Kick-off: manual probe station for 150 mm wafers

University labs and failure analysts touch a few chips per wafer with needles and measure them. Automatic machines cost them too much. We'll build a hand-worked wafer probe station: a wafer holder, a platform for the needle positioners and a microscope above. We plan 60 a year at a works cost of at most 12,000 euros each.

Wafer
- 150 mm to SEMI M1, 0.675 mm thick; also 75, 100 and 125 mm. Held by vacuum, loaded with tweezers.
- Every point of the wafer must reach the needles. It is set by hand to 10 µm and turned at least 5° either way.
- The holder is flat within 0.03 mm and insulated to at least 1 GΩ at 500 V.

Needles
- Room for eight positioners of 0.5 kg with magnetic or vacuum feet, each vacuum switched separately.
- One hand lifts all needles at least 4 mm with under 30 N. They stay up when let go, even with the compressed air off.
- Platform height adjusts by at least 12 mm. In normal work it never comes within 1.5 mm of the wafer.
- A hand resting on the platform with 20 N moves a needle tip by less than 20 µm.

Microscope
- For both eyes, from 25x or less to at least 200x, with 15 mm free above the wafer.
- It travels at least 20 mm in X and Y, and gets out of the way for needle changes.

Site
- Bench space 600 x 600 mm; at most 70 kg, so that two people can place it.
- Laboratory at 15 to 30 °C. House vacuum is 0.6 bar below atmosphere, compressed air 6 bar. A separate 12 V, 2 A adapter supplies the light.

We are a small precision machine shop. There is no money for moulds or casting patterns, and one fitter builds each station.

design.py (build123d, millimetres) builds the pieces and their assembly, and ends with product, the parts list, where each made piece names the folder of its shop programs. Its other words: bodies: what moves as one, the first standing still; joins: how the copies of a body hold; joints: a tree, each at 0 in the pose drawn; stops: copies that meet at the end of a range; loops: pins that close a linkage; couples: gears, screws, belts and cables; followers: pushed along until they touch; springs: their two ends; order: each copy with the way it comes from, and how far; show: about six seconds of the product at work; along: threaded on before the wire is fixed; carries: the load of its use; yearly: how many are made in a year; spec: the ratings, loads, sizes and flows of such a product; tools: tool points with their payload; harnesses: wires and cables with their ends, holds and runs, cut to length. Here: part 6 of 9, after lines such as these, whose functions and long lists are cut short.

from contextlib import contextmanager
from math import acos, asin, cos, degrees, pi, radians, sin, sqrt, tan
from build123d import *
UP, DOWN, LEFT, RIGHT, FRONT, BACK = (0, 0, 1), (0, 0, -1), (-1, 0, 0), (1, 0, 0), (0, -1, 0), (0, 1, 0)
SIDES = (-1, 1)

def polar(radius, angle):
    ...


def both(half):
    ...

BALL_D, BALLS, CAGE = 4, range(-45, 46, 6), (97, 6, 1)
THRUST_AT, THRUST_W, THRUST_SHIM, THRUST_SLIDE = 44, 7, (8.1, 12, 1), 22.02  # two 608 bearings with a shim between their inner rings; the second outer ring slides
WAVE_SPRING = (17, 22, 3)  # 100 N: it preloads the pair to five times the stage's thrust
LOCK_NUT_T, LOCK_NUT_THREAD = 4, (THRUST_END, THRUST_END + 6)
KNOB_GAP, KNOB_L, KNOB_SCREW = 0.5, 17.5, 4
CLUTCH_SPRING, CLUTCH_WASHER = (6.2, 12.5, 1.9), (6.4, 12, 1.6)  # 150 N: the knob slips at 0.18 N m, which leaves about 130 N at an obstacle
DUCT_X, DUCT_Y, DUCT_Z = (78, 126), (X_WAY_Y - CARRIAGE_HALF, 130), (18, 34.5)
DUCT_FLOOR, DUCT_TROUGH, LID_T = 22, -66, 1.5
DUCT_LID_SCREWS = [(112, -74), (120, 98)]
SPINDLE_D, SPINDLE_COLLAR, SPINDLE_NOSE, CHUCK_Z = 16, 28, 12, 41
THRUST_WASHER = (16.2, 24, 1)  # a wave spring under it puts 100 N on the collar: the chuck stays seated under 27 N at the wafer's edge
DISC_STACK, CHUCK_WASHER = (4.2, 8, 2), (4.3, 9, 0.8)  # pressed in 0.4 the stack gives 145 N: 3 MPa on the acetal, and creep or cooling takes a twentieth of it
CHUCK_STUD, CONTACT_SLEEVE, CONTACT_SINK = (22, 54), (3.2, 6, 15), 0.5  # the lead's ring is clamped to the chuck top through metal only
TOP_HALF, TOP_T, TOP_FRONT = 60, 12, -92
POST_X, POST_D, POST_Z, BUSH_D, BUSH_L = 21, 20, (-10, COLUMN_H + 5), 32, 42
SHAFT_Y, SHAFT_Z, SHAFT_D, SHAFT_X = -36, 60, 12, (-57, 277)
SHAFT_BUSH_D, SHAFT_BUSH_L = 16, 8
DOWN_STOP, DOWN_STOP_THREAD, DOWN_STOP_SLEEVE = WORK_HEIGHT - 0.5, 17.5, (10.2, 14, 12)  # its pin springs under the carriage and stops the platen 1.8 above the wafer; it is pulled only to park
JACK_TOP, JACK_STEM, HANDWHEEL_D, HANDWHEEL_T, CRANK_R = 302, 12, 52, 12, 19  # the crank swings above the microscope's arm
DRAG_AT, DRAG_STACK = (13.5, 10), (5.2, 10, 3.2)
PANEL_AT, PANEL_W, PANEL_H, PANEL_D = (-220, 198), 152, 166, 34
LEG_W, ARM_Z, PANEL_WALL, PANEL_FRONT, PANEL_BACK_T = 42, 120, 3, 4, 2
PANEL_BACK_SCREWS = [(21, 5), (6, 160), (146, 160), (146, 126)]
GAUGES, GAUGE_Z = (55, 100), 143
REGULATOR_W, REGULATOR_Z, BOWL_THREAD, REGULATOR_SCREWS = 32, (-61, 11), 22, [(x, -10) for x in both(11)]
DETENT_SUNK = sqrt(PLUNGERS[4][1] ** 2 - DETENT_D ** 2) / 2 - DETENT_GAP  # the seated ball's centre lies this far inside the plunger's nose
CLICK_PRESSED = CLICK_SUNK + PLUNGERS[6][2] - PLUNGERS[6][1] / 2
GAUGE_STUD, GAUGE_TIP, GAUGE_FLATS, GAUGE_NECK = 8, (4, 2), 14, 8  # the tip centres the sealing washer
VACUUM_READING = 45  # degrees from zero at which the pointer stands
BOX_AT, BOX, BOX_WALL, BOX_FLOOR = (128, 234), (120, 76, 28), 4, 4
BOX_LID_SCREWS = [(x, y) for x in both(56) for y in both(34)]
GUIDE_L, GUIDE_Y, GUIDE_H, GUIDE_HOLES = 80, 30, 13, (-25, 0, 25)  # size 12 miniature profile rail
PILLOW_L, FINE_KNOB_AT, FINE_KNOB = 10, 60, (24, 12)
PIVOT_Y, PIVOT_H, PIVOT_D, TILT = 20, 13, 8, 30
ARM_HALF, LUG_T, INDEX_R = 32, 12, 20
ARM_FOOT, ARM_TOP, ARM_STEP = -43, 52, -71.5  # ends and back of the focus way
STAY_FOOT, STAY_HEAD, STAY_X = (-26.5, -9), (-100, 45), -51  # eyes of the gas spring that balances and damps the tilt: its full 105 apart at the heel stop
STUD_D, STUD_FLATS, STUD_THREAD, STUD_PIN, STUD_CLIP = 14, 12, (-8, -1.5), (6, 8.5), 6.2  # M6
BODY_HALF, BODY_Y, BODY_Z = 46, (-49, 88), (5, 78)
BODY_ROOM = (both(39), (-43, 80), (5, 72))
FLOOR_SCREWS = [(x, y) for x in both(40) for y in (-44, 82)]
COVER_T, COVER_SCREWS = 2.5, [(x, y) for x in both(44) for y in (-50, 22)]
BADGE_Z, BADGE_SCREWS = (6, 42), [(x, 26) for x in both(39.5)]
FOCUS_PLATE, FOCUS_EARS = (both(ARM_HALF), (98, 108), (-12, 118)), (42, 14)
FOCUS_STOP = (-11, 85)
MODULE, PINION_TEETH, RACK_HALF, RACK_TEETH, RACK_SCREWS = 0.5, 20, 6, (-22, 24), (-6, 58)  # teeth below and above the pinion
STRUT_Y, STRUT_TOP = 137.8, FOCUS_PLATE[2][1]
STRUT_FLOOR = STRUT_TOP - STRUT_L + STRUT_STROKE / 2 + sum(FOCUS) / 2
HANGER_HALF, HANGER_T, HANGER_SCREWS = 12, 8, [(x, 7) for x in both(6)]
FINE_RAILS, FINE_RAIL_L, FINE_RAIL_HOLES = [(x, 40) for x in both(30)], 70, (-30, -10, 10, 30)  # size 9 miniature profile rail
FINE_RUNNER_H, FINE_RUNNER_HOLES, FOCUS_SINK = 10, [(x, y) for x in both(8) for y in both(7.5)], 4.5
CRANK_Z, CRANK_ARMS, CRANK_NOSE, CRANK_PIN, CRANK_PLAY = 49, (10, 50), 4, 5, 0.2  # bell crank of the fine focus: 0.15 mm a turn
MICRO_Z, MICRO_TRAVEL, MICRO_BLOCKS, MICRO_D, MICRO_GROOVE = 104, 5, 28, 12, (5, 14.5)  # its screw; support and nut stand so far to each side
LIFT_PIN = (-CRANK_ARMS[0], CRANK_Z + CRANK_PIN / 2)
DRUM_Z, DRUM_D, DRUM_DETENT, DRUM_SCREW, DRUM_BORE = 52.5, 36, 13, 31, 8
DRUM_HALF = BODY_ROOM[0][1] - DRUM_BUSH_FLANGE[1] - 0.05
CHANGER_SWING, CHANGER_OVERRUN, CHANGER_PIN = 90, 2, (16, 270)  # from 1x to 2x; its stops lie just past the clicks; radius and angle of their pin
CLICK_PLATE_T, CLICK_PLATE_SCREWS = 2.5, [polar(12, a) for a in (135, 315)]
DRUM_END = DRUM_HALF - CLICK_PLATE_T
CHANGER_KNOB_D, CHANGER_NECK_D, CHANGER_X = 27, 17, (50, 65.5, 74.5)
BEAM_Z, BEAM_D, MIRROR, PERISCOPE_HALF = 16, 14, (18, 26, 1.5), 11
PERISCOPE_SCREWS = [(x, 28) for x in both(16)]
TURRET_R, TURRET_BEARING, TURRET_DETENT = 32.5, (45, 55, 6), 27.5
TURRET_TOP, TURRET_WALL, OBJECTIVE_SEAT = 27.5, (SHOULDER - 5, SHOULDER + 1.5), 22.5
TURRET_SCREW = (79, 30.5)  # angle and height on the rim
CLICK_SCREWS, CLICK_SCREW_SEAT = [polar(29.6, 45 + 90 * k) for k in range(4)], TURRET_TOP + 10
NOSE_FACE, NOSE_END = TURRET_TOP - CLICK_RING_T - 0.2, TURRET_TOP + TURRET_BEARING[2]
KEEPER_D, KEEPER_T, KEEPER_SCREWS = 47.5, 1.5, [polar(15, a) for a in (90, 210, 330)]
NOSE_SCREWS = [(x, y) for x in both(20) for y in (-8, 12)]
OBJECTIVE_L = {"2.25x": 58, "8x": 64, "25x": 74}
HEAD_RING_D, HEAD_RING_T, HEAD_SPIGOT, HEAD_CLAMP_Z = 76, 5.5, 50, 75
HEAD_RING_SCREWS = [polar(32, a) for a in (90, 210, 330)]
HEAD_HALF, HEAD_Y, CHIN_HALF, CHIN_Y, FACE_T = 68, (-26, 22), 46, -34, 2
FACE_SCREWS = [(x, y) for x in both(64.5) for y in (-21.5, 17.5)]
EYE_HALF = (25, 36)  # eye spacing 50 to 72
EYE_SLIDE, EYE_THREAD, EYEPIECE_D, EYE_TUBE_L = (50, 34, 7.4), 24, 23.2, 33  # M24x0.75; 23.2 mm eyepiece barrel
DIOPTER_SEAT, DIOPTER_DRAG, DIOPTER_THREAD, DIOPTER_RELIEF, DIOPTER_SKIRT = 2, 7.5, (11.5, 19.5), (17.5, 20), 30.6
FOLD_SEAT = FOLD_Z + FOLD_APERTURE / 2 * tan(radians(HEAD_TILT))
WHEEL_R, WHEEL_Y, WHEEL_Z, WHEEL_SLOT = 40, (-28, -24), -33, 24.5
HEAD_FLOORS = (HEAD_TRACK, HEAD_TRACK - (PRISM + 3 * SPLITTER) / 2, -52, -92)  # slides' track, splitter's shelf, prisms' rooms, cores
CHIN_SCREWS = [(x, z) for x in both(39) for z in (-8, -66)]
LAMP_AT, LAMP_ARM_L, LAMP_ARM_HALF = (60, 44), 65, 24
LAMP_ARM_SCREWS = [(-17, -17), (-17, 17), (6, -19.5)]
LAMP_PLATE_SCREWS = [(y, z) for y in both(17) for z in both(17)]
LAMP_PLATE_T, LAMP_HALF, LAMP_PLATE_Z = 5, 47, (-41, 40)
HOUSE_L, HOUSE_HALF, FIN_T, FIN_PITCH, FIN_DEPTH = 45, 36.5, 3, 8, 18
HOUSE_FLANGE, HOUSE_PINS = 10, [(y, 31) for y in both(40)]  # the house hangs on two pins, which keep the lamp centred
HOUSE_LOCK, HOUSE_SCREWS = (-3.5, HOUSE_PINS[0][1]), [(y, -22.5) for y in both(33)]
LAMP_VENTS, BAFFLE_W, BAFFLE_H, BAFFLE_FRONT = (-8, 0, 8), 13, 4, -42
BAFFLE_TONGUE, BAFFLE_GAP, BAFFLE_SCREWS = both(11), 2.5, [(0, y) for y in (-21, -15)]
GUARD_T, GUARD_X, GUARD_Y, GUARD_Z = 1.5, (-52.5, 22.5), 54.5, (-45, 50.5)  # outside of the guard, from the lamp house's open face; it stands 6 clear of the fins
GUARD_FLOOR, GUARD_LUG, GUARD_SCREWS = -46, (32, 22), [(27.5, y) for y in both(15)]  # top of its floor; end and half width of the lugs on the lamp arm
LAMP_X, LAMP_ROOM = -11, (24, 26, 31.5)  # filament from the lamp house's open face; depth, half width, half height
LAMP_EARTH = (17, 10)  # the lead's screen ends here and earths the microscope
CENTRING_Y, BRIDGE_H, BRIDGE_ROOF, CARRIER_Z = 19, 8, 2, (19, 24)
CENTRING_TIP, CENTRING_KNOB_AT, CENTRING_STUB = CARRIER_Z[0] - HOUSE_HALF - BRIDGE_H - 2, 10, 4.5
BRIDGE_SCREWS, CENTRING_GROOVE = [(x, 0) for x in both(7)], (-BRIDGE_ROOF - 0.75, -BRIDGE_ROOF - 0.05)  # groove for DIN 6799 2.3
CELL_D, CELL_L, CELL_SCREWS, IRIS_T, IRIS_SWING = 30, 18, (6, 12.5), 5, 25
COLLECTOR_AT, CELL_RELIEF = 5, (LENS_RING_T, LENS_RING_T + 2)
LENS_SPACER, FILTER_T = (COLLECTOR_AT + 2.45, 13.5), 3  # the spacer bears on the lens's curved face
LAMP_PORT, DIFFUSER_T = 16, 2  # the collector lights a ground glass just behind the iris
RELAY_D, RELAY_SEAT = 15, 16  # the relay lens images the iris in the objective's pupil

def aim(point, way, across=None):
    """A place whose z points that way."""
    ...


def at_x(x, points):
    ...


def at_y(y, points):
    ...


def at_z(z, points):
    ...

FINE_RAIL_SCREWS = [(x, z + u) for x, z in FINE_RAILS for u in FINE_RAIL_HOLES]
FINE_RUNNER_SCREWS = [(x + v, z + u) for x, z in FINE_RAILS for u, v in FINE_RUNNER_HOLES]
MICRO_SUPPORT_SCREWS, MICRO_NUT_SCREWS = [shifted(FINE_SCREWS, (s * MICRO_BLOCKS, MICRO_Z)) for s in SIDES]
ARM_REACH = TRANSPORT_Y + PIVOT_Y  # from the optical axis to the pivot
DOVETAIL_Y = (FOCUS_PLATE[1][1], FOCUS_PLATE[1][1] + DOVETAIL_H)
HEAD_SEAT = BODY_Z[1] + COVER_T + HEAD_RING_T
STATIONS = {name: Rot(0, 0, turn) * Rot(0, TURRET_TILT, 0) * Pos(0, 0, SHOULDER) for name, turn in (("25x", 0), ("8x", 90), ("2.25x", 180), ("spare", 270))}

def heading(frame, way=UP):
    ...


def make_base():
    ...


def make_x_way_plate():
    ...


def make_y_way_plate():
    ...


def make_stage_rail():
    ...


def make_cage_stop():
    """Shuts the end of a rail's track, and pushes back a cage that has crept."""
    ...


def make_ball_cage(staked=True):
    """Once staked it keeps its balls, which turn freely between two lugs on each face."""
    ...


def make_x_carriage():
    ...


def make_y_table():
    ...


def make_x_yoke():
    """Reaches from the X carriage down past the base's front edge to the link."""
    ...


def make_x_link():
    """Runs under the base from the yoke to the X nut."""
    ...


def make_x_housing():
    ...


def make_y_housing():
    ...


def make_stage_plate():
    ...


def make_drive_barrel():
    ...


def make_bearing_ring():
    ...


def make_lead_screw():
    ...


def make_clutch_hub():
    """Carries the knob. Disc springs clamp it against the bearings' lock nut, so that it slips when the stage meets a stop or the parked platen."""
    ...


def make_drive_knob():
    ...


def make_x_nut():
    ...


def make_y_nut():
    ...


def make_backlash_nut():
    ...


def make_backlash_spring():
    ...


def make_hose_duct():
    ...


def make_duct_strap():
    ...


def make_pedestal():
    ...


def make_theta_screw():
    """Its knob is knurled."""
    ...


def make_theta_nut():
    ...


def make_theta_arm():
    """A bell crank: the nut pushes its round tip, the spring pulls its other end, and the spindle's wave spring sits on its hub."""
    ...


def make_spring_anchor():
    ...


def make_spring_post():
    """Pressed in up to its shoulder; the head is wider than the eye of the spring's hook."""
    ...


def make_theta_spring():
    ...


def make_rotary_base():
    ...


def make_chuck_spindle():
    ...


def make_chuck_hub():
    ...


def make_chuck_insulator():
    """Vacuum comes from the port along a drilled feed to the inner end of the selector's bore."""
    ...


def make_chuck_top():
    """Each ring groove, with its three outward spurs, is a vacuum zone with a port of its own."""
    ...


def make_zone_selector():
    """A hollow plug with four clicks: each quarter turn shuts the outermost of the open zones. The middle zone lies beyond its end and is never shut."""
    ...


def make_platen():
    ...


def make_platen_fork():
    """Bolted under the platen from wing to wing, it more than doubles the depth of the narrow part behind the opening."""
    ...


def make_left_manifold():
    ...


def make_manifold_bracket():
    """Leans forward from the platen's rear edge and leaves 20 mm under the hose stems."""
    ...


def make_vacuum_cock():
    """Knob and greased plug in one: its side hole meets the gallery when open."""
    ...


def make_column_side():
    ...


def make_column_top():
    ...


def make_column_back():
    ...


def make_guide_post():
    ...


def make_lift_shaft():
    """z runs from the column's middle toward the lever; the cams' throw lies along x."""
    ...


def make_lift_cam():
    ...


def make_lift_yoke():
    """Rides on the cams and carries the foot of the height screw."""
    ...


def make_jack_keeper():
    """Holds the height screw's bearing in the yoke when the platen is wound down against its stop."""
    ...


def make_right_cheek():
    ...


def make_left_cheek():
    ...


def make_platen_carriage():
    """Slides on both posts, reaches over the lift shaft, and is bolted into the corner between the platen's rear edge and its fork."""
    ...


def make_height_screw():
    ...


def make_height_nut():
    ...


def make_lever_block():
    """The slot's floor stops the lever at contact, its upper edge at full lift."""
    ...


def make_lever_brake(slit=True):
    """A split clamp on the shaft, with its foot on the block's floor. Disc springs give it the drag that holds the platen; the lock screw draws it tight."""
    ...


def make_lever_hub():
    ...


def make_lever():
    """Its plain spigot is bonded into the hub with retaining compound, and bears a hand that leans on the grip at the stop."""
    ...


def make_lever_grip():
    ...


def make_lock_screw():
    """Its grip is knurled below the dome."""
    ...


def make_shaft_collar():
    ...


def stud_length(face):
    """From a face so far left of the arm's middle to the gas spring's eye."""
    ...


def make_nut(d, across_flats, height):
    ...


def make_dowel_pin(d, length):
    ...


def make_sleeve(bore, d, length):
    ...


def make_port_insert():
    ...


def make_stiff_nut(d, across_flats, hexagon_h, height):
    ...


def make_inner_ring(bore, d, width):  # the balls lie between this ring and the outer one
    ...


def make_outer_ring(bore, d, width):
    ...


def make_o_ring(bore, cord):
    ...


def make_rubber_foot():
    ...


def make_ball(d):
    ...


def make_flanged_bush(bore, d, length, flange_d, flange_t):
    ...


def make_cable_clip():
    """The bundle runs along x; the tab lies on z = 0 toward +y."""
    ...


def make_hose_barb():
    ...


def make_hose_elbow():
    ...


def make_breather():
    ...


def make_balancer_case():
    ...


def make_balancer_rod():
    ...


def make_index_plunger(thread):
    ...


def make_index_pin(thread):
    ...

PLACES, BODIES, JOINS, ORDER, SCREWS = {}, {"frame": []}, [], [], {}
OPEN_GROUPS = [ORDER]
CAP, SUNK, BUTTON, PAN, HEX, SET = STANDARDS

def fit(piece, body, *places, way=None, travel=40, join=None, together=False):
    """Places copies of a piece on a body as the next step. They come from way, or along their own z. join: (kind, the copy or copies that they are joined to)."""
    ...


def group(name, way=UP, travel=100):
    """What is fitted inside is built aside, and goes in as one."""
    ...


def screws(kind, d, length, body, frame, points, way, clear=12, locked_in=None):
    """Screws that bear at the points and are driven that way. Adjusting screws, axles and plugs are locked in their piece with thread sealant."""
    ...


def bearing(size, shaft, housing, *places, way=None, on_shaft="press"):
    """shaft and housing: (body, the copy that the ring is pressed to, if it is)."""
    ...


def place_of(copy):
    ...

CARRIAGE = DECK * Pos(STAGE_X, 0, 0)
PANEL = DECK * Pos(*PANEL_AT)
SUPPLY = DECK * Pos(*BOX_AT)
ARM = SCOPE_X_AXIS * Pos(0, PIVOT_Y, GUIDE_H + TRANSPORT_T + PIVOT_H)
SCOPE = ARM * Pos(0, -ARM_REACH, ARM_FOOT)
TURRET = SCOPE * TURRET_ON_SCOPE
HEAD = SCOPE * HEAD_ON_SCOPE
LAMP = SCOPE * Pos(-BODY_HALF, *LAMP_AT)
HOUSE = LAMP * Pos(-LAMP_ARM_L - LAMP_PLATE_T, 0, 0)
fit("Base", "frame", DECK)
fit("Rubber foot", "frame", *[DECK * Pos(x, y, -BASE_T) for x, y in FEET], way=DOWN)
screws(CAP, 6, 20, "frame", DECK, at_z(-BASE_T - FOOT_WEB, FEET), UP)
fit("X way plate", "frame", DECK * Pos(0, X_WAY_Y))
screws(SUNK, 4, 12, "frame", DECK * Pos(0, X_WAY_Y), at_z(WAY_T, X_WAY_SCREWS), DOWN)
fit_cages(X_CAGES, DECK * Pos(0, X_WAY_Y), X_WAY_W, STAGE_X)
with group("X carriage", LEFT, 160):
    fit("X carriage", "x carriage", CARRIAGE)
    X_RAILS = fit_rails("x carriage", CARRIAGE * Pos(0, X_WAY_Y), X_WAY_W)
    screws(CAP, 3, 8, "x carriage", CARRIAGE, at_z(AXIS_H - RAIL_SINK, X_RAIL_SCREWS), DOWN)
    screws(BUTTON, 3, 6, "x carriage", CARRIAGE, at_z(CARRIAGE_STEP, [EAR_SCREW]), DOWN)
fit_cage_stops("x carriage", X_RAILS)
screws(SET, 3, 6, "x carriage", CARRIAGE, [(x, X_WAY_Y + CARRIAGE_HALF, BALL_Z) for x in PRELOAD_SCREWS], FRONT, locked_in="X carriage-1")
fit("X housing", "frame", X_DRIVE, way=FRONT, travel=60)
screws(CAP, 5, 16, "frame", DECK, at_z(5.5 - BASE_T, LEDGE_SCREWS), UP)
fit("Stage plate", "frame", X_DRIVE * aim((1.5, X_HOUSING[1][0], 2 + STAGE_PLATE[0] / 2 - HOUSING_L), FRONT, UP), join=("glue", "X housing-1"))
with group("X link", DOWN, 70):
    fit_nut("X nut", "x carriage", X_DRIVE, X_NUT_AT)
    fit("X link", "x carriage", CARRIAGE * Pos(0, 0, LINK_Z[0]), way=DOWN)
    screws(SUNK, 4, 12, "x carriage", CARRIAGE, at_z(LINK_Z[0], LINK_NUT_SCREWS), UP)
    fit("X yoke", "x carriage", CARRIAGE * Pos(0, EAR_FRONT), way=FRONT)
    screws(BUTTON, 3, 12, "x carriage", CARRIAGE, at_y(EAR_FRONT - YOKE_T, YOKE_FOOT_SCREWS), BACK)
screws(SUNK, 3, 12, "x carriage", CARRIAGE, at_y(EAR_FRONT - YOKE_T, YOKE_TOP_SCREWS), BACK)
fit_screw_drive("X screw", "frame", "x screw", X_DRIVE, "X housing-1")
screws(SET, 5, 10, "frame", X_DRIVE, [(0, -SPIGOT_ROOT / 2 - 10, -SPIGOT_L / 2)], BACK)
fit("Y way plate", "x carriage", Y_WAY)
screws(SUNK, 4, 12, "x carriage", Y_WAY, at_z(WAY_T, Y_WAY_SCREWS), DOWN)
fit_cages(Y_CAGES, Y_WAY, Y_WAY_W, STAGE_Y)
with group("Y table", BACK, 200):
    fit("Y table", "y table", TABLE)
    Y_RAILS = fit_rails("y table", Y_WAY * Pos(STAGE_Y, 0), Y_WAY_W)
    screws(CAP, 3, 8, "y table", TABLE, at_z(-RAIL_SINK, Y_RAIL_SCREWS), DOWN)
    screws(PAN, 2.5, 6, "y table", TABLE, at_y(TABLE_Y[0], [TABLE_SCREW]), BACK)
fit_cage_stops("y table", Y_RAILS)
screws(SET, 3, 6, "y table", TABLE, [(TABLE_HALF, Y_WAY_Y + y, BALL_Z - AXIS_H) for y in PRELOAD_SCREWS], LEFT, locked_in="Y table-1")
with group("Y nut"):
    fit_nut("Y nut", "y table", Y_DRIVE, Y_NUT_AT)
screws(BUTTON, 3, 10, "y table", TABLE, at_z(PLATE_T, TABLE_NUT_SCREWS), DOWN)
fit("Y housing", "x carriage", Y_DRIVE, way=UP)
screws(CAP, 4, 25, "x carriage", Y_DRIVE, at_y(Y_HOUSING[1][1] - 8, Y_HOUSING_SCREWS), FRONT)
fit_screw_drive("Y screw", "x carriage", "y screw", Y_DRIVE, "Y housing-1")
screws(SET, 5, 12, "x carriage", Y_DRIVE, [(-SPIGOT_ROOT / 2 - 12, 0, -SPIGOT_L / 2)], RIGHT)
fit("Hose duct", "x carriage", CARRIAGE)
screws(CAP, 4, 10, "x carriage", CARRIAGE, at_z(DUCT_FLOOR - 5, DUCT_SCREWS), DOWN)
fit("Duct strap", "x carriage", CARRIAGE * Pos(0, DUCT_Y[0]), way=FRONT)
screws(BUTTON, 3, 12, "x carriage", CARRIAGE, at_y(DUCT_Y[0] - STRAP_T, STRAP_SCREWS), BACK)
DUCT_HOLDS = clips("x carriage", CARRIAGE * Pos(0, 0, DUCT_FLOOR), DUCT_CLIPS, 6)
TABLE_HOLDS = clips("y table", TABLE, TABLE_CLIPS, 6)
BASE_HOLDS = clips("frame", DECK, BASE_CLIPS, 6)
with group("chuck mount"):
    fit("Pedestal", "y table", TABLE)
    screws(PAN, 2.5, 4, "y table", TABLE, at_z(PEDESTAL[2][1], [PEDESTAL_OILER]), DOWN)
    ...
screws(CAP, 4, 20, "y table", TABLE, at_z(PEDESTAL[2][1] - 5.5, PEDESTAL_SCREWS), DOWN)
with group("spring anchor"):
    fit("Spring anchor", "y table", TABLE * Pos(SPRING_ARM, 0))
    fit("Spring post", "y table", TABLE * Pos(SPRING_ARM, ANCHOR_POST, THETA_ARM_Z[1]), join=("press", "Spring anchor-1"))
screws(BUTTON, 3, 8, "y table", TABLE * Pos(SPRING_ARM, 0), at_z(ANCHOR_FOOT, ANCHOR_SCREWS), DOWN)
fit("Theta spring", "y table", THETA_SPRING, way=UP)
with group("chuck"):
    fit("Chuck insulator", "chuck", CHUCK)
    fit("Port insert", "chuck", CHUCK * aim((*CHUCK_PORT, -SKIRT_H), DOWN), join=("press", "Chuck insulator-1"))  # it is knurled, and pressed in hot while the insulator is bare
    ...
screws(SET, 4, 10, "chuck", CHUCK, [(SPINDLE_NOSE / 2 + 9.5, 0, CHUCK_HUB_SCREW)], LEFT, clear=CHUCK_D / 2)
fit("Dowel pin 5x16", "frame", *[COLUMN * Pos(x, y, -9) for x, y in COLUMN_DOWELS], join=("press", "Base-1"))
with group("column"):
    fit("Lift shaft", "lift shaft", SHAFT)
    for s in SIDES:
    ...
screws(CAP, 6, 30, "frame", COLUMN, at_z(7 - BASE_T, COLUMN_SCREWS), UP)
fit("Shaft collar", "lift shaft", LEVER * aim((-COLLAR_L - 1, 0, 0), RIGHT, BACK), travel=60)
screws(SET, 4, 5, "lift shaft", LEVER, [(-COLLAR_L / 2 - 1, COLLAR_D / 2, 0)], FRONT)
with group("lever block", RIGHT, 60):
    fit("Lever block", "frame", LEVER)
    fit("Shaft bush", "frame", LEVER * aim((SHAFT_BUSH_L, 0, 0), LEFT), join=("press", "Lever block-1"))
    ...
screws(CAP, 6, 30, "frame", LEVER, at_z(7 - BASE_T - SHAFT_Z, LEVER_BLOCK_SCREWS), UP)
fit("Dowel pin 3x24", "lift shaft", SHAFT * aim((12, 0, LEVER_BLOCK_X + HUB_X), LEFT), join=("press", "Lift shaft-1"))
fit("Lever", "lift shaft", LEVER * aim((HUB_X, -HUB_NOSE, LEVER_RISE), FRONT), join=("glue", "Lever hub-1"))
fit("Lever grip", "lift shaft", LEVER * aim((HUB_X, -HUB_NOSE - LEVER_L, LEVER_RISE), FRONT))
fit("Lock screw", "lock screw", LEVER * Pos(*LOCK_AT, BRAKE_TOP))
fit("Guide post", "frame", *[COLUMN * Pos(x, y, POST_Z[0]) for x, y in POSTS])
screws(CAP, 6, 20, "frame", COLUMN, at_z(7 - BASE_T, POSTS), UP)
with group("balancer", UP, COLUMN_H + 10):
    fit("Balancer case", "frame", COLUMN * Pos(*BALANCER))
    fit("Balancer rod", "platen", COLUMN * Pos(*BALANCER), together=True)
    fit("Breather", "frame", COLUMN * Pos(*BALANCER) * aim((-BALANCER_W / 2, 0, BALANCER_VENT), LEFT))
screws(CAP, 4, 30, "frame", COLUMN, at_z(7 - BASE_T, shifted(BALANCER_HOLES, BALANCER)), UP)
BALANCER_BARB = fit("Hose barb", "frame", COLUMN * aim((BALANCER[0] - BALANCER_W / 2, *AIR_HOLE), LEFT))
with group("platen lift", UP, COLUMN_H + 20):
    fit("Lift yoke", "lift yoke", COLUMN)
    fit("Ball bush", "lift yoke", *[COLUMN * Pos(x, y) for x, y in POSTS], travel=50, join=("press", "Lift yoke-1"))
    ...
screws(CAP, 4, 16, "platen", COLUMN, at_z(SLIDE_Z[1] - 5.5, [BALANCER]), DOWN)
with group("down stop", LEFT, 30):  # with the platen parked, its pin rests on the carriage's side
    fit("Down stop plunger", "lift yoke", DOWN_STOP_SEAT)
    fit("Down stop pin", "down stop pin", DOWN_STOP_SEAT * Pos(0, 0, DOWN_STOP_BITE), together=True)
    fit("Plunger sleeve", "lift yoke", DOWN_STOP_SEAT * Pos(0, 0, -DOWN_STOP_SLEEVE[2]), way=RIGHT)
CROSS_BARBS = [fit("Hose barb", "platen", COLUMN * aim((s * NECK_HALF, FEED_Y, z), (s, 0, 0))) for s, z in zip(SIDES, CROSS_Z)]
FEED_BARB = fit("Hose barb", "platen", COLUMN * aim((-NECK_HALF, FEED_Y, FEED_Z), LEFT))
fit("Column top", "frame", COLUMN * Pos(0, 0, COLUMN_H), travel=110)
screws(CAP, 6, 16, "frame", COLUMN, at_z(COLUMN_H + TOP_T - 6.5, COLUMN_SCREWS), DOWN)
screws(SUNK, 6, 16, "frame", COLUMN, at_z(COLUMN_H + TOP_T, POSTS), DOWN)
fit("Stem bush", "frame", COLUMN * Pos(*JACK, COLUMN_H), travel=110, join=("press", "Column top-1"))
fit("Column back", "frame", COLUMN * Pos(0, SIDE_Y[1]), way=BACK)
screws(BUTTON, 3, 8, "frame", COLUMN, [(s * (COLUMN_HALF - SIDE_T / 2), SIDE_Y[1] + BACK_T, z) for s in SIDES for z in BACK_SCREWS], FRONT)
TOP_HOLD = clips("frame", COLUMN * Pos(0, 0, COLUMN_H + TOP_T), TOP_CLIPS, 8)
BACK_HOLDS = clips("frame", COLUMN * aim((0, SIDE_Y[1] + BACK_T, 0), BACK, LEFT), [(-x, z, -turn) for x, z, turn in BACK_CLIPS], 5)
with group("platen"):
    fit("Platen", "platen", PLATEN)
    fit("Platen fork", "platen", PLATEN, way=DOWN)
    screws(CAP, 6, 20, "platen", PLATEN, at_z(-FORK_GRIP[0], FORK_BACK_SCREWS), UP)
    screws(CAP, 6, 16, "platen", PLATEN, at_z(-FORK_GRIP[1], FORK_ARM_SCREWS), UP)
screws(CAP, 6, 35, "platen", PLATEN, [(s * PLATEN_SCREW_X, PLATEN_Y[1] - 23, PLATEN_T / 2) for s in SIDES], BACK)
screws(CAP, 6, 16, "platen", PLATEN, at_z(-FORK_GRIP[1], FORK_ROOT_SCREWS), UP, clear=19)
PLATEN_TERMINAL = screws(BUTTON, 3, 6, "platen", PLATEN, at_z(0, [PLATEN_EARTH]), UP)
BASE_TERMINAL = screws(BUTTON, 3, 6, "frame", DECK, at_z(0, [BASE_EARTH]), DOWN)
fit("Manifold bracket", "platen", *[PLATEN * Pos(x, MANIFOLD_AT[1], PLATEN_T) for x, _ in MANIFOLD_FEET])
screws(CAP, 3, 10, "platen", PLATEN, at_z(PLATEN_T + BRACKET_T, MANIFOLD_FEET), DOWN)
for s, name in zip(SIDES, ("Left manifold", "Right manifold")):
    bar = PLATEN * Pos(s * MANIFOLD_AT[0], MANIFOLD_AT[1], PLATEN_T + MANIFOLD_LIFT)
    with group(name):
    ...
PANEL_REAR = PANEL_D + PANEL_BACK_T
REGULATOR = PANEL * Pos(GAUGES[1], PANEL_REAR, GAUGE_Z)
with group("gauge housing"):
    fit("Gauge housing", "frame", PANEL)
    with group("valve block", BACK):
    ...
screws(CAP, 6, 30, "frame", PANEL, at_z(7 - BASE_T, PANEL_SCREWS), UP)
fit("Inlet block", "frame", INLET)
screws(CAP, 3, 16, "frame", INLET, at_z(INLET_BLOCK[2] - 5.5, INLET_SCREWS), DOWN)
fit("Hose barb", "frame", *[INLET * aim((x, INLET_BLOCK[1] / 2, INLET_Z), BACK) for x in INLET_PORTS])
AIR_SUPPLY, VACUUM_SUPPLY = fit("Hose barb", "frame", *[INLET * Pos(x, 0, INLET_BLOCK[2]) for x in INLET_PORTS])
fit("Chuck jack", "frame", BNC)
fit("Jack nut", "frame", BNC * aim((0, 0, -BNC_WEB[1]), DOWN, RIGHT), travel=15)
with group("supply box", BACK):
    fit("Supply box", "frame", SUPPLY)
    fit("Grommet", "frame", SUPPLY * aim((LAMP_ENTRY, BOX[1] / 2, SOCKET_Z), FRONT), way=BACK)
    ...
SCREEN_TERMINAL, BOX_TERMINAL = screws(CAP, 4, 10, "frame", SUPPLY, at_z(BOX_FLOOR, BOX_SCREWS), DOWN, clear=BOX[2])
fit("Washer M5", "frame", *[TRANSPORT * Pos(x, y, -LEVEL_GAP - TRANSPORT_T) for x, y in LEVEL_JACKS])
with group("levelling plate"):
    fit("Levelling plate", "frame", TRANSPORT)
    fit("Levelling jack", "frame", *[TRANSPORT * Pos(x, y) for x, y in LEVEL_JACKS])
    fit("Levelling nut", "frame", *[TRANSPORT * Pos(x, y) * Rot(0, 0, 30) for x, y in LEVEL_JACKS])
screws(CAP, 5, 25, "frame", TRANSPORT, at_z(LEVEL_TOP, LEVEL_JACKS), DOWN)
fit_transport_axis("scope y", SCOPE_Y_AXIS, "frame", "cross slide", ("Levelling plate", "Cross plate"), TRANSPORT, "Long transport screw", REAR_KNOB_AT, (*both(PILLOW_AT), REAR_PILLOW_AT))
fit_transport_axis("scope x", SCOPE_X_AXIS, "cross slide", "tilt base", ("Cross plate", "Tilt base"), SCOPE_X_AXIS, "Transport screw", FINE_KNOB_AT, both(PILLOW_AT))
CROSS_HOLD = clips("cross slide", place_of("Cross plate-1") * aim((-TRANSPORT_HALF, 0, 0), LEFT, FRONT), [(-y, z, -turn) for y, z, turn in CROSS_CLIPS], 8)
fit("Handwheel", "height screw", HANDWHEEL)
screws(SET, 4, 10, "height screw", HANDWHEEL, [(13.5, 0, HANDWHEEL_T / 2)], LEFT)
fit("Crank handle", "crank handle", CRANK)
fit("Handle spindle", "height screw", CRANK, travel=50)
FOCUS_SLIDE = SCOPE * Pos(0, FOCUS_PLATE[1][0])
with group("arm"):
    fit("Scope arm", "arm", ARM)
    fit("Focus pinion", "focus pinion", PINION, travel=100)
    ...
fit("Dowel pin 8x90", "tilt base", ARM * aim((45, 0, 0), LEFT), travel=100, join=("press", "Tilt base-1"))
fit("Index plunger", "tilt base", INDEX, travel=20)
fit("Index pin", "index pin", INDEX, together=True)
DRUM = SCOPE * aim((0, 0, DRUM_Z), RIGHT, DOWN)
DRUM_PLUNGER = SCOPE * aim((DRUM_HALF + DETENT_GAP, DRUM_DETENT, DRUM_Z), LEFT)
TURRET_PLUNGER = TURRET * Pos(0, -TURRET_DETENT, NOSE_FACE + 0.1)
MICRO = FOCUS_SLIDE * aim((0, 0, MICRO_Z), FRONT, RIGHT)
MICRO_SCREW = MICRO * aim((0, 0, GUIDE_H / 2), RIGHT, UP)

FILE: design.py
with group("microscope"):
    fit("Scope body", "microscope", SCOPE)
    runners = []
    for rail in [SCOPE * aim(p, BACK, UP) for p in at_y(BODY_Y[1], FINE_RAILS)]:
        fit("Fine rail", "microscope", rail)
        runners.append(fit("Fine runner", "focus slide", rail, together=True))
    for s in SIDES:
        screws(CAP, 3, 8, "microscope", SCOPE, [(x, BODY_Y[1] + 3, z) for x, z in FINE_RAIL_SCREWS if s * (z - FINE_RAILS[0][1]) > 0], FRONT)
        OPEN_GROUPS[-1][-1]["aside"] = {runner: [0, 0, -14 * s] for runner in runners}
    fit("Dowel pin 5x20", "microscope", SCOPE * aim((LIFT_PIN[0], BODY_Y[1] - 7, LIFT_PIN[1]), BACK), join=("press", "Scope body-1"))
    with group("focus slide", BACK):
        fit("Focus slide", "focus slide", FOCUS_SLIDE)
        fit("Focus rack", "focus slide", SCOPE * Pos(0, DOVETAIL_Y[1]), way=BACK)
        screws(CAP, 3, 16, "focus slide", FOCUS_SLIDE, [(0, 6, z) for z in RACK_SCREWS], BACK)
        fit("Dowel pin 5x16", "focus slide", FOCUS_SLIDE * aim((0, 7, CRANK_Z), FRONT), join=("press", "Focus slide-1"))
        fit("Fine focus crank", "fine crank", FOCUS_SLIDE * Pos(0, 0, CRANK_Z), way=FRONT)
        with group("fine focus screw", FRONT):
            fit("Fine focus screw", "fine focus", MICRO_SCREW)
            fit("Transport nut", "focus slide", MICRO * aim((MICRO_BLOCKS, 0, GUIDE_H / 2), DOWN, RIGHT), way=RIGHT, travel=60)
            fit("Screw support", "focus slide", MICRO * Pos(-MICRO_BLOCKS, 0), way=LEFT, travel=60)
            fit("Small knob", "fine focus", MICRO_SCREW * Pos(0, 0, FINE_KNOB_AT))
            fit("Small knob", "fine focus", MICRO_SCREW * aim((0, 0, -FINE_KNOB_AT), DOWN, RIGHT))
            screws(SET, 4, 8, "fine focus", MICRO_SCREW, [(10.5, 0, z) for z in both(FINE_KNOB_AT + KNOB_SCREW)], LEFT)
        screws(CAP, 3, 16, "focus slide", FOCUS_SLIDE, at_y(4 - GUIDE_H, MICRO_SUPPORT_SCREWS), BACK)
        screws(CAP, 3, 10, "focus slide", SCOPE, at_y(FOCUS_PLATE[1][1] - FOCUS_SINK, MICRO_NUT_SCREWS), FRONT)
    screws(CAP, 3, 8, "focus slide", SCOPE, at_y(FOCUS_PLATE[1][1] - FOCUS_SINK, FINE_RUNNER_SCREWS), FRONT)
    with group("lamp arm", LEFT):
        fit("Lamp arm", "microscope", LAMP)
        fit("Diffuser", "microscope", LAMP * aim((-IRIS_T - DIFFUSER_T, 0, 0), RIGHT))
        fit("Iris", "microscope", LAMP * aim((-IRIS_T, 0, 0), RIGHT, UP), join=("glue", "Lamp arm-1"))
        fit("Iris ring", "iris ring", LAMP * aim((-IRIS_T, 0, 0), RIGHT, UP), together=True)
        with group("collector", LEFT):
            cell = LAMP * aim((-LAMP_ARM_L, 0, 0), RIGHT)
            for piece, z in (("Collector cell", 0), ("Heat filter", LENS_SPACER[1]), ("Lens spacer", 0), ("Collector lens", COLLECTOR_AT), ("Lens ring", 0)):
                fit(piece, "microscope", cell * Pos(0, 0, z), way=LEFT)
        screws(BUTTON, 3, 10, "microscope", LAMP, [(x - LAMP_ARM_L, 0, CELL_D / 2 + 10) for x in CELL_SCREWS], DOWN)
    screws(CAP, 4, 12, "microscope", LAMP, at_x(BODY_HALF + BODY_ROOM[0][0], LAMP_ARM_SCREWS), LEFT)
    for x in BODY_ROOM[0]:
        fit("Drum bush", "microscope", DRUM * aim((0, 0, x), (0, 0, -x)), travel=15, join=("press", "Scope body-1"))
    with group("changer drum", DOWN):
        fit("Changer drum", "changer", DRUM)
        fit("Click plate", "changer", DRUM * Pos(0, 0, DRUM_END))
        screws(SUNK, 3, 8, "changer", DRUM, at_z(DRUM_HALF, CLICK_PLATE_SCREWS), DOWN)
        fit("Changer achromat", "changer", DRUM * aim((0, 7 - DRUM_D / 2, 0), FRONT), join=("glue", "Changer drum-1"))
        fit("Changer concave lens", "changer", DRUM * aim((0, DRUM_D / 2 - 7, 0), BACK), join=("glue", "Changer drum-1"))
    for s in SIDES:
        fit("Changer knob", "changer", DRUM * aim((0, 0, s * CHANGER_X[0]), (0, 0, s), RIGHT))
    screws(SET, 4, 10, "changer", DRUM, [(13.5, 0, s * DRUM_SCREW) for s in SIDES], LEFT)
    fit("Detent plunger", "microscope", DRUM_PLUNGER, way=RIGHT, travel=12)
    CHANGER_BALL = fit("Detent ball", "changer ball", DRUM_PLUNGER * Pos(0, 0, -DETENT_SUNK), together=True)
    CHANGER_STOP = fit("Dowel pin 3x12", "microscope", DRUM * Pos(*polar(*CHANGER_PIN), DRUM_END + 0.5), travel=20, join=("press", "Scope body-1"))
    with group("scope floor", DOWN):
        fit("Scope floor", "microscope", SCOPE)
        with group("nosepiece", DOWN):
            fit("Nosepiece", "microscope", TURRET)
            fit("Click ring", "turret", TURRET * Pos(0, 0, TURRET_TOP))
            bearing("6709", ("microscope", "Nosepiece-1"), ("turret", "Turret-1"), TURRET * Pos(0, 0, TURRET_TOP))
            fit("Bearing keeper", "microscope", TURRET * Pos(0, 0, NOSE_END))
            screws(BUTTON, 3, 8, "microscope", TURRET, at_z(NOSE_END + KEEPER_T, KEEPER_SCREWS), DOWN)
            fit("Turret", "turret", TURRET)
            screws(CAP, 2, 12, "turret", TURRET, at_z(CLICK_SCREW_SEAT, CLICK_SCREWS), DOWN)
            screws(PAN, 2.5, 4, "turret", TURRET, [(*polar(TURRET_R, TURRET_SCREW[0]), TURRET_SCREW[1])], (*polar(-1, TURRET_SCREW[0]), 0))
            fit("Click plunger", "microscope", TURRET_PLUNGER, way=heading(TURRET, DOWN))
            fit("Click ball", "turret ball", TURRET_PLUNGER * Pos(0, 0, -CLICK_PRESSED), together=True)
        screws(SUNK, 3, 10, "microscope", SCOPE, at_z(BODY_Z[0], NOSE_SCREWS), DOWN)
        with group("mirror block"):
            fit("Mirror block", "microscope", SCOPE)
            fit("Relay lens", "microscope", SCOPE * aim((0, RELAY_SEAT, BEAM_Z), FRONT), join=("glue", "Mirror block-1"))
            fit("Half mirror", "microscope", SCOPE * aim((0, 0, BEAM_Z), (0, -1, 1), RIGHT), join=("glue", "Mirror block-1"))
            fit("Fold mirror", "microscope", SCOPE * aim((0, LAMP_AT[0], BEAM_Z), (0, 1, -1), RIGHT), join=("glue", "Mirror block-1"))
            fit("Fold mirror", "microscope", SCOPE * aim((0, *LAMP_AT), (1, 0, 1), BACK), join=("glue", "Mirror block-1"))
        screws(CAP, 3, 8, "microscope", SCOPE, at_z(BODY_Z[0] + 4, PERISCOPE_SCREWS), DOWN)
    screws(PAN, 3, 10, "microscope", SCOPE, at_z(0, FLOOR_SCREWS), UP)
FOCUS_STOP_SCREW = screws(CAP, 4, 30, "arm", SCOPE, at_y(ARM_REACH + ARM_STEP, [FOCUS_STOP]), FRONT)
fit("Focus strut rod", "arm", SCOPE * Pos(0, STRUT_Y, STRUT_FLOOR), travel=70)
fit("Focus strut case", "focus slide", SCOPE * Pos(0, STRUT_Y, STRUT_TOP), together=True)
fit("Focus hanger", "focus slide", FOCUS_SLIDE * Pos(0, 0, STRUT_TOP))
screws(CAP, 4, 16, "focus slide", FOCUS_SLIDE, at_z(STRUT_TOP + HANGER_T, HANGER_SCREWS), DOWN)
for name, length in OBJECTIVE_L.items():
    fit(f"Objective {name}", "turret", TURRET * STATIONS[name], travel=10)
    fit(f"Objective {name} lens", "turret", TURRET * STATIONS[name] * Pos(0, 0, length - 4), together=True)
fit("Turret plug", "turret", TURRET * STATIONS["spare"], travel=10)
fit("Scope cover", "microscope", SCOPE * Pos(0, 0, BODY_Z[1]))
screws(PAN, 2.5, 6, "microscope", SCOPE, at_z(BODY_Z[1] + COVER_T, COVER_SCREWS), DOWN)
fit("Scope plate", "microscope", SCOPE * Pos(0, BODY_Y[0]), way=FRONT)
screws(PAN, 2.5, 6, "microscope", SCOPE, at_y(BODY_Y[0] - 1, BADGE_SCREWS), BACK)

# Binocular head
WHEEL = HEAD * aim((0, WHEEL_Y[0], WHEEL_Z), BACK, RIGHT)
EYES = dict(zip(SIDES, ("left eye", "right eye")))
with group("head", UP, 60):
    fit("Head housing", "microscope", HEAD)
    with group("head ring", DOWN):
        fit("Head ring", "microscope", SCOPE * Pos(0, 0, HEAD_SEAT))
        fit("Tube lens", "microscope", SCOPE * aim((0, 0, HEAD_CLAMP_Z + 9.2), DOWN), join=("glue", "Head ring-1"))
        fit("Inclining prism", "microscope", SCOPE * Pos(0, 0, FOLD_SEAT), join=("glue", "Head ring-1"))
    screws(SUNK, 4, 12, "microscope", SCOPE, at_z(HEAD_SEAT - HEAD_RING_T, HEAD_RING_SCREWS), UP)
    fit("Splitter prism", "microscope", HEAD * Pos(0, 0, HEAD_FLOORS[1]), join=("glue", "Head housing-1"))
    fit("Crossing prism", "microscope", HEAD * Pos(0, 0, HEAD_FLOORS[1]), together=True)
    for s, body in EYES.items():
        slide = HEAD * Pos(s * EYE_HALF[0], 0, -FACE_T - 0.05)
        with group(body, heading(HEAD), 50):
            carrier = fit("Eyepiece slide", body, slide)
            fit("Side prism" if s > 0 else "Long side prism", body, slide * Pos(0, 0, -EYE_SLIDE[2]) * Rot(0, 0, 90 - 90 * s), way=heading(HEAD, BACK), join=("glue", carrier))
        fit("Dowel pin 3x20", body, HEAD * aim((s * EYE_HALF[0], WHEEL_Y[0] + 20.2, WHEEL_Z), FRONT), join=("press", carrier))
    fit("Dowel pin 5x16", "microscope", HEAD * aim((0, WHEEL_Y[1] + 8.5, WHEEL_Z), FRONT), join=("press", "Head housing-1"))
    fit("Spacing wheel", "spacing wheel", WHEEL, way=heading(WHEEL, DOWN), travel=8)
    fit("Chin cover", "microscope", HEAD * Pos(0, CHIN_Y))
    screws(SUNK, 3, 6, "microscope", HEAD, at_y(CHIN_Y, CHIN_SCREWS), BACK)
    fit("Face plate", "microscope", HEAD)
    screws(PAN, 2.5, 6, "microscope", HEAD, at_z(0, FACE_SCREWS), DOWN)
    fit("Scale plate", "microscope", HEAD * Pos(0, sum(WHEEL_Y) / 2), join=("glue", "Face plate-1"))
    for s, body in EYES.items():
        tube, diopter = HEAD * Pos(s * EYE_HALF[0], 0), body + " focus"
        fit("Eye tube", body, tube)
        fit("O-ring 29x1", body, tube * Pos(0, 0, DIOPTER_DRAG))
        fit("Diopter sleeve", diopter, tube)
        fit("Eyepiece", diopter, tube * Pos(0, 0, EYE_TUBE_L))
        fit("Eyepiece lens", diopter, tube * Pos(0, 0, EYE_TUBE_L + 19), together=True)
        screws(SET, 3, 4, diopter, tube, [(0, EYEPIECE_D / 2 + 4, 27)], FRONT)
for s in SIDES:
    screws(SET, 3, 10, "microscope", SCOPE, [(s * (HEAD_SPIGOT / 2 + 9), 0, HEAD_CLAMP_Z)], (-s, 0, 0))

# Lamp house
SOCKET, BRIDGE, BAFFLE = [HOUSE * Pos(LAMP_X, 0, z) for z in (CARRIER_Z[0], HOUSE_HALF, -HOUSE_HALF)]
with group("lamp plate", LEFT):
    fit("Lamp plate", "microscope", HOUSE)
    fit("Dowel pin 3x12", "microscope", *[HOUSE * aim(p, LEFT) for p in at_x(LAMP_PLATE_T, HOUSE_PINS)], join=("press", "Lamp plate-1"))
screws(SUNK, 4, 12, "microscope", HOUSE, at_x(0, LAMP_PLATE_SCREWS), RIGHT)
fit("Guard floor", "microscope", HOUSE, way=DOWN)
screws(BUTTON, 3, 8, "microscope", HOUSE, at_z(-LAMP_ARM_HALF - GUARD_T, GUARD_SCREWS), UP)
with group("lamp house", LEFT):
    fit("Lamp house", "microscope", HOUSE)
    LAMP_TERMINAL = screws(BUTTON, 3, 5, "microscope", HOUSE, at_x(-LAMP_ROOM[0], [LAMP_EARTH]), LEFT)
    fit("Grommet", "microscope", HOUSE * Pos(LAMP_X, CENTRING_Y - 2, 1 - HOUSE_HALF), way=DOWN)
    fit("Lamp baffle", "microscope", BAFFLE, way=DOWN)
    screws(BUTTON, 3, 8, "microscope", BAFFLE, at_z(-BAFFLE_H, BAFFLE_SCREWS), UP)
    with group("lamp", RIGHT):
        fit("Lamp carrier", "microscope", SOCKET)
        fit("Lamp socket", "microscope", SOCKET, way=DOWN)
        screws(PAN, 2, 10, "microscope", SOCKET, [(x, 0, -7) for x in both(6.5)], UP)
        fit("Halogen bulb", "microscope", SOCKET * Pos(0, 0, -7), way=DOWN, join=("press", "Lamp socket-1"))
    fit("Centring spring", "microscope", *[HOUSE * Pos(LAMP_X, y, CARRIER_Z[1]) for y in both(CENTRING_Y)], way=RIGHT)
    fit("Lamp bridge", "microscope", BRIDGE)
    screws(PAN, 2, 12, "microscope", BRIDGE, at_z(BRIDGE_H, BRIDGE_SCREWS), DOWN)
    for s in SIDES:
        adjuster = fit("Centring screw", "microscope", BRIDGE * Pos(0, s * CENTRING_Y, BRIDGE_H))
        fit("Centring knob", "microscope", place_of(adjuster) * Pos(0, 0, CENTRING_KNOB_AT), join=("press", adjuster))
        fit("E-clip 2.3", "microscope", place_of(adjuster) * Pos(0, 0, CENTRING_GROOVE[0] + 0.05) * Rot(0, 0, -s * 90), way=(0, s, 0), travel=12, join=("snap", adjuster))
fit("Thumb screw", "microscope", *[HOUSE * aim(p, RIGHT) for p in at_x(LAMP_PLATE_T, HOUSE_SCREWS)], travel=15)
screws(PAN, 2.5, 6, "microscope", HOUSE, at_y(-LAMP_HALF - 0.5, [HOUSE_LOCK]), BACK)
fit("Lamp guard", "microscope", HOUSE, travel=110)
screws(BUTTON, 3, 8, "microscope", HOUSE, at_z(LAMP_ARM_HALF + GUARD_T, GUARD_SCREWS), DOWN)

# Gas spring of the tilt; it is hooked on at its full length, unloaded, with the microscope tipped back and latched
STAY_LINE = Vector(0, *STAY_HEAD) - Vector(0, *STAY_FOOT)
STAY_OPEN = Vector(0, *STAY_HEAD).rotate(Axis.X, -TILT) - Vector(0, *STAY_FOOT)
STAY = ARM * aim((STAY_X, *STAY_FOOT), STAY_LINE, RIGHT)
STAY_STUDS = [("Lower stay stud", "tilt base", ARM_HALF + LUG_T, STAY_FOOT), ("Upper stay stud", "arm", ARM_HALF, STAY_HEAD)]
for name, body, face, eye in STAY_STUDS:
    fit(name, body, ARM * aim((-face, *eye), LEFT, BACK), travel=12)
fit("Tilt stay rod", "stay rod", STAY, way=LEFT, travel=10)

fit("Tilt stay tube", "stay tube", ARM * aim((STAY_X, *STAY_HEAD), -STAY_LINE, RIGHT), together=True)
for name, body, face, eye in STAY_STUDS:
    fit("E-clip 5", body, place_of(name + "-1") * Pos(0, 0, stud_length(face) + STUD_CLIP) * Rot(0, 0, 180), way=BACK, travel=12, join=("snap", name + "-1"))

# Covers and gauges, once the hoses and leads are in
with group("regulator", BACK):
    fit("Regulator", "frame", REGULATOR)
    fit("Regulator bowl", "frame", REGULATOR * Pos(0, REGULATOR_W / 2, REGULATOR_Z[0]), together=True)
    fit("Regulator knob", "regulator knob", REGULATOR * Pos(0, REGULATOR_W / 2, REGULATOR_Z[1]), together=True)
    AIR_INLET, AIR_OUTLET = [fit("Hose elbow", "frame", REGULATOR * aim((s * REGULATOR_W / 2, REGULATOR_W / 2, 0), (s, 0, 0), DOWN)) for s in SIDES]
    fit("Gauge housing back", "frame", PANEL * Pos(0, PANEL_D), way=FRONT)
    screws(BUTTON, 3, 6, "frame", REGULATOR, at_y(-PANEL_BACK_T, REGULATOR_SCREWS), BACK)
    for x, name, reading in zip(GAUGES, ("Vacuum gauge", "Air gauge"), (VACUUM_READING, 0)):  # their squares are free for the spanner until the back goes on
        gauge = PANEL * aim((x, PANEL_D, GAUGE_Z), FRONT, RIGHT)
        with group(name, FRONT, 60):
            fit(name + " stem", "frame", gauge)
            for part, body, turn in (("case", "frame", 0), ("dial", "frame", 0), ("pointer", name.lower(), reading)):
                fit(f"{name} {part}", body, gauge * Rot(0, 0, turn), together=True)
            fit("Gauge seal", "frame", gauge * aim((0, 0, -GAUGE_STUD), DOWN))
    fit("Gauge union", "frame", PANEL * aim((GAUGES[0], PANEL_REAR, GAUGE_Z), BACK, DOWN))
screws(BUTTON, 3, 8, "frame", PANEL, at_y(PANEL_REAR, PANEL_BACK_SCREWS), FRONT)
fit("Duct lid", "x carriage", CARRIAGE * Pos(0, 0, DUCT_Z[1]), way=FRONT, travel=220)
screws(BUTTON, 3, 6, "x carriage", CARRIAGE, at_z(DUCT_Z[1] + LID_T, DUCT_LID_SCREWS), DOWN)
fit("Supply lid", "frame", SUPPLY * Pos(0, 0, BOX[2]), way=RIGHT, travel=40)
screws(BUTTON, 3, 6, "frame", SUPPLY, at_z(BOX[2] + LID_T, BOX_LID_SCREWS), DOWN)


def copies(piece, shape):
    return [place * shape for place in PLACES[piece]]


if __name__ == "__main__":
    assembly = Compound(children=[
        *copies("Base", make_base()),  # Base
        *copies("Rubber foot", make_rubber_foot()),  # Rubber foot
        *copies("X way plate", make_x_way_plate()),  # X way plate
        *copies("Ball cage", make_ball_cage()),  # Ball cage
        *copies("Stage ball", make_ball(BALL_D)),  # Stage ball
        *copies("X carriage", make_x_carriage()),  # X carriage
        *copies("Stage rail", make_stage_rail()),  # Stage rail
        *copies("Cage stop", make_cage_stop()),  # Cage stop
        *copies("X housing", make_x_housing()),  # X housing
        *copies("Stage plate", make_stage_plate()),  # Stage plate
        *copies("X nut", make_x_nut()),  # X nut
        *copies("Dowel pin 3x20", make_dowel_pin(3, 20)),  # Dowel pin 3x20
        *copies("Backlash spring", make_backlash_spring()),  # Backlash spring
        *copies("Backlash nut", make_backlash_nut()),  # Backlash nut
        *copies("X link", make_x_link()),  # X link
        *copies("X yoke", make_x_yoke()),  # X yoke
        *copies("Lead screw", make_lead_screw()),  # Lead screw
        *copies("Drive barrel", make_drive_barrel()),  # Drive barrel
        *copies("Bearing 608 outer", make_outer_ring(8, 22, 7)),  # Bearing 608 outer
        *copies("Bearing 608 inner", make_inner_ring(8, 22, 7)),  # Bearing 608 inner
        *copies("Lock nut M8x1", make_nut(8, 13, LOCK_NUT_T)),  # Lock nut M8x1
        *copies("Bearing shim", make_sleeve(*THRUST_SHIM)),  # Bearing shim
        *copies("Bearing wave spring", make_sleeve(*WAVE_SPRING)),  # Bearing wave spring
        *copies("Clutch hub", make_clutch_hub()),  # Clutch hub
        *copies("Clutch spring stack", make_sleeve(*CLUTCH_SPRING)),  # Clutch spring stack
        *copies("Washer M6", make_sleeve(*CLUTCH_WASHER)),  # Washer M6
        *copies("Stiff nut M6", make_stiff_nut(6, 10, 5.2, 7)),  # Stiff nut M6
        *copies("Bearing ring", make_bearing_ring()),  # Bearing ring
        *copies("Drive knob", make_drive_knob()),  # Drive knob
        *copies("Bearing 686 outer", make_outer_ring(6, 13, 5)),  # Bearing 686 outer
        *copies("Bearing 686 inner", make_inner_ring(6, 13, 5)),  # Bearing 686 inner
        *copies("Y way plate", make_y_way_plate()),  # Y way plate
        *copies("Y table", make_y_table()),  # Y table
        *copies("Y nut", make_y_nut()),  # Y nut
        *copies("Y housing", make_y_housing()),  # Y housing
        *copies("Hose duct", make_hose_duct()),  # Hose duct
        *copies("Duct strap", make_duct_strap()),  # Duct strap
        *copies("Cable clip", make_cable_clip()),  # Cable clip
        *copies("Pedestal", make_pedestal()),  # Pedestal
        *copies("Disc spring stack", make_sleeve(*DISC_STACK)),  # Disc spring stack
        *copies("Rotary base", make_rotary_base()),  # Rotary base
        *copies("Spindle bush", make_flanged_bush(SPINDLE_D, 22, 13, 28, 3)),  # Spindle bush
        *copies("Chuck spindle", make_chuck_spindle()),  # Chuck spindle
        *copies("Thrust washer", make_sleeve(*THRUST_WASHER)),  # Thrust washer
        *copies("Spindle wave spring", make_sleeve(*WAVE_SPRING)),  # Spindle wave spring
        *copies("Theta arm", make_theta_arm()),  # Theta arm
        *copies("Theta nut", make_theta_nut()),  # Theta nut
        *copies("Theta screw", make_theta_screw()),  # Theta screw
        *copies("Spring anchor", make_spring_anchor()),  # Spring anchor
        *copies("Spring post", make_spring_post()),  # Spring post
        *copies("Theta spring", make_theta_spring()),  # Theta spring
        *copies("Chuck insulator", make_chuck_insulator()),  # Chuck insulator
        *copies("Zone selector", make_zone_selector()),  # Zone selector
        *copies("O-ring 5x1", make_o_ring(5, 1)),  # O-ring 5x1
        *copies("Dowel pin 2x12", make_dowel_pin(2, 12)),  # Dowel pin 2x12
        *copies("Washer M4", make_sleeve(*CHUCK_WASHER)),  # Washer M4
        *copies("Contact sleeve", make_sleeve(*CONTACT_SLEEVE)),  # Contact sleeve
        *copies("Port insert", make_port_insert()),  # Port insert
        *copies("Hose barb", make_hose_barb()),  # Hose barb
        *copies("Chuck hub", make_chuck_hub()),  # Chuck hub
        *copies("O-ring 4x1", make_o_ring(4, 1)),  # O-ring 4x1
        *copies("Chuck top", make_chuck_top()),  # Chuck top
        *copies("Lift shaft", make_lift_shaft()),  # Lift shaft
        *copies("Lift cam", make_lift_cam()),  # Lift cam
        *copies("Dowel pin 3x18", make_dowel_pin(3, 18)),  # Dowel pin 3x18
        *copies("Column side", make_column_side()),  # Column side
        *copies("Shaft bush", make_sleeve(SHAFT_D, SHAFT_BUSH_D, SHAFT_BUSH_L)),  # Shaft bush
        *copies("Shaft collar", make_shaft_collar()),  # Shaft collar
        *copies("Lever block", make_lever_block()),  # Lever block
        *copies("Lever hub", make_lever_hub()),  # Lever hub
        *copies("Lever brake", make_lever_brake()),  # Lever brake
        *copies("Drag spring stack", make_sleeve(*DRAG_STACK)),  # Drag spring stack
        *copies("Dowel pin 3x24", make_dowel_pin(3, 24)),  # Dowel pin 3x24
        *copies("Lever", make_lever()),  # Lever
        *copies("Lever grip", make_lever_grip()),  # Lever grip
        *copies("Lock screw", make_lock_screw()),  # Lock screw
        *copies("Guide post", make_guide_post()),  # Guide post
        *copies("Balancer case", make_balancer_case()),  # Balancer case
        *copies("Balancer rod", make_balancer_rod()),  # Balancer rod
        *copies("Breather", make_breather()),  # Breather
        *copies("Lift yoke", make_lift_yoke()),  # Lift yoke
        *copies("Jack keeper", make_jack_keeper()),  # Jack keeper
        *copies("Ball bush", make_sleeve(POST_D, BUSH_D, BUSH_L)),  # Ball bush
        *copies("Left cheek", make_left_cheek()),  # Left cheek
        *copies("Shim ring", make_sleeve(5, 8, 0.5)),  # Shim ring
        *copies("Bearing 625 outer", make_outer_ring(5, 16, 5)),  # Bearing 625 outer
        *copies("Bearing 625 inner", make_inner_ring(5, 16, 5)),  # Bearing 625 inner
        *copies("Right cheek", make_right_cheek()),  # Right cheek
        *copies("Platen carriage", make_platen_carriage()),  # Platen carriage
        *copies("Height nut", make_height_nut()),  # Height nut
        *copies("Height screw", make_height_screw()),  # Height screw
        *copies("Column top", make_column_top()),  # Column top
        *copies("Stem bush", make_sleeve(JACK_STEM, SHAFT_BUSH_D, TOP_T)),  # Stem bush
        *copies("Bronze bush", make_sleeve(8, 12, 12)),  # Bronze bush
        *copies("Column back", make_column_back()),  # Column back
        *copies("Platen", make_platen()),  # Platen
        *copies("Platen fork", make_platen_fork()),  # Platen fork
        *copies("Down stop plunger", make_index_plunger(DOWN_STOP_THREAD)),  # Down stop plunger
        *copies("Down stop pin", make_index_pin(DOWN_STOP_THREAD)),  # Down stop pin
        *copies("Plunger sleeve", make_sleeve(*DOWN_STOP_SLEEVE)),  # Plunger sleeve
        *copies("Manifold bracket", make_manifold_bracket()),  # Manifold bracket
        *copies("Left manifold", make_left_manifold()),  # Left manifold
        *copies("Hose elbow", make_hose_elbow()),  # Hose elbow
        *copies("Vacuum cock", make_vacuum_cock()),  # Vacuum cock
        *copies("O-ring 3.3x1", make_o_ring(3.3, 1)),  # O-ring 3.3x1
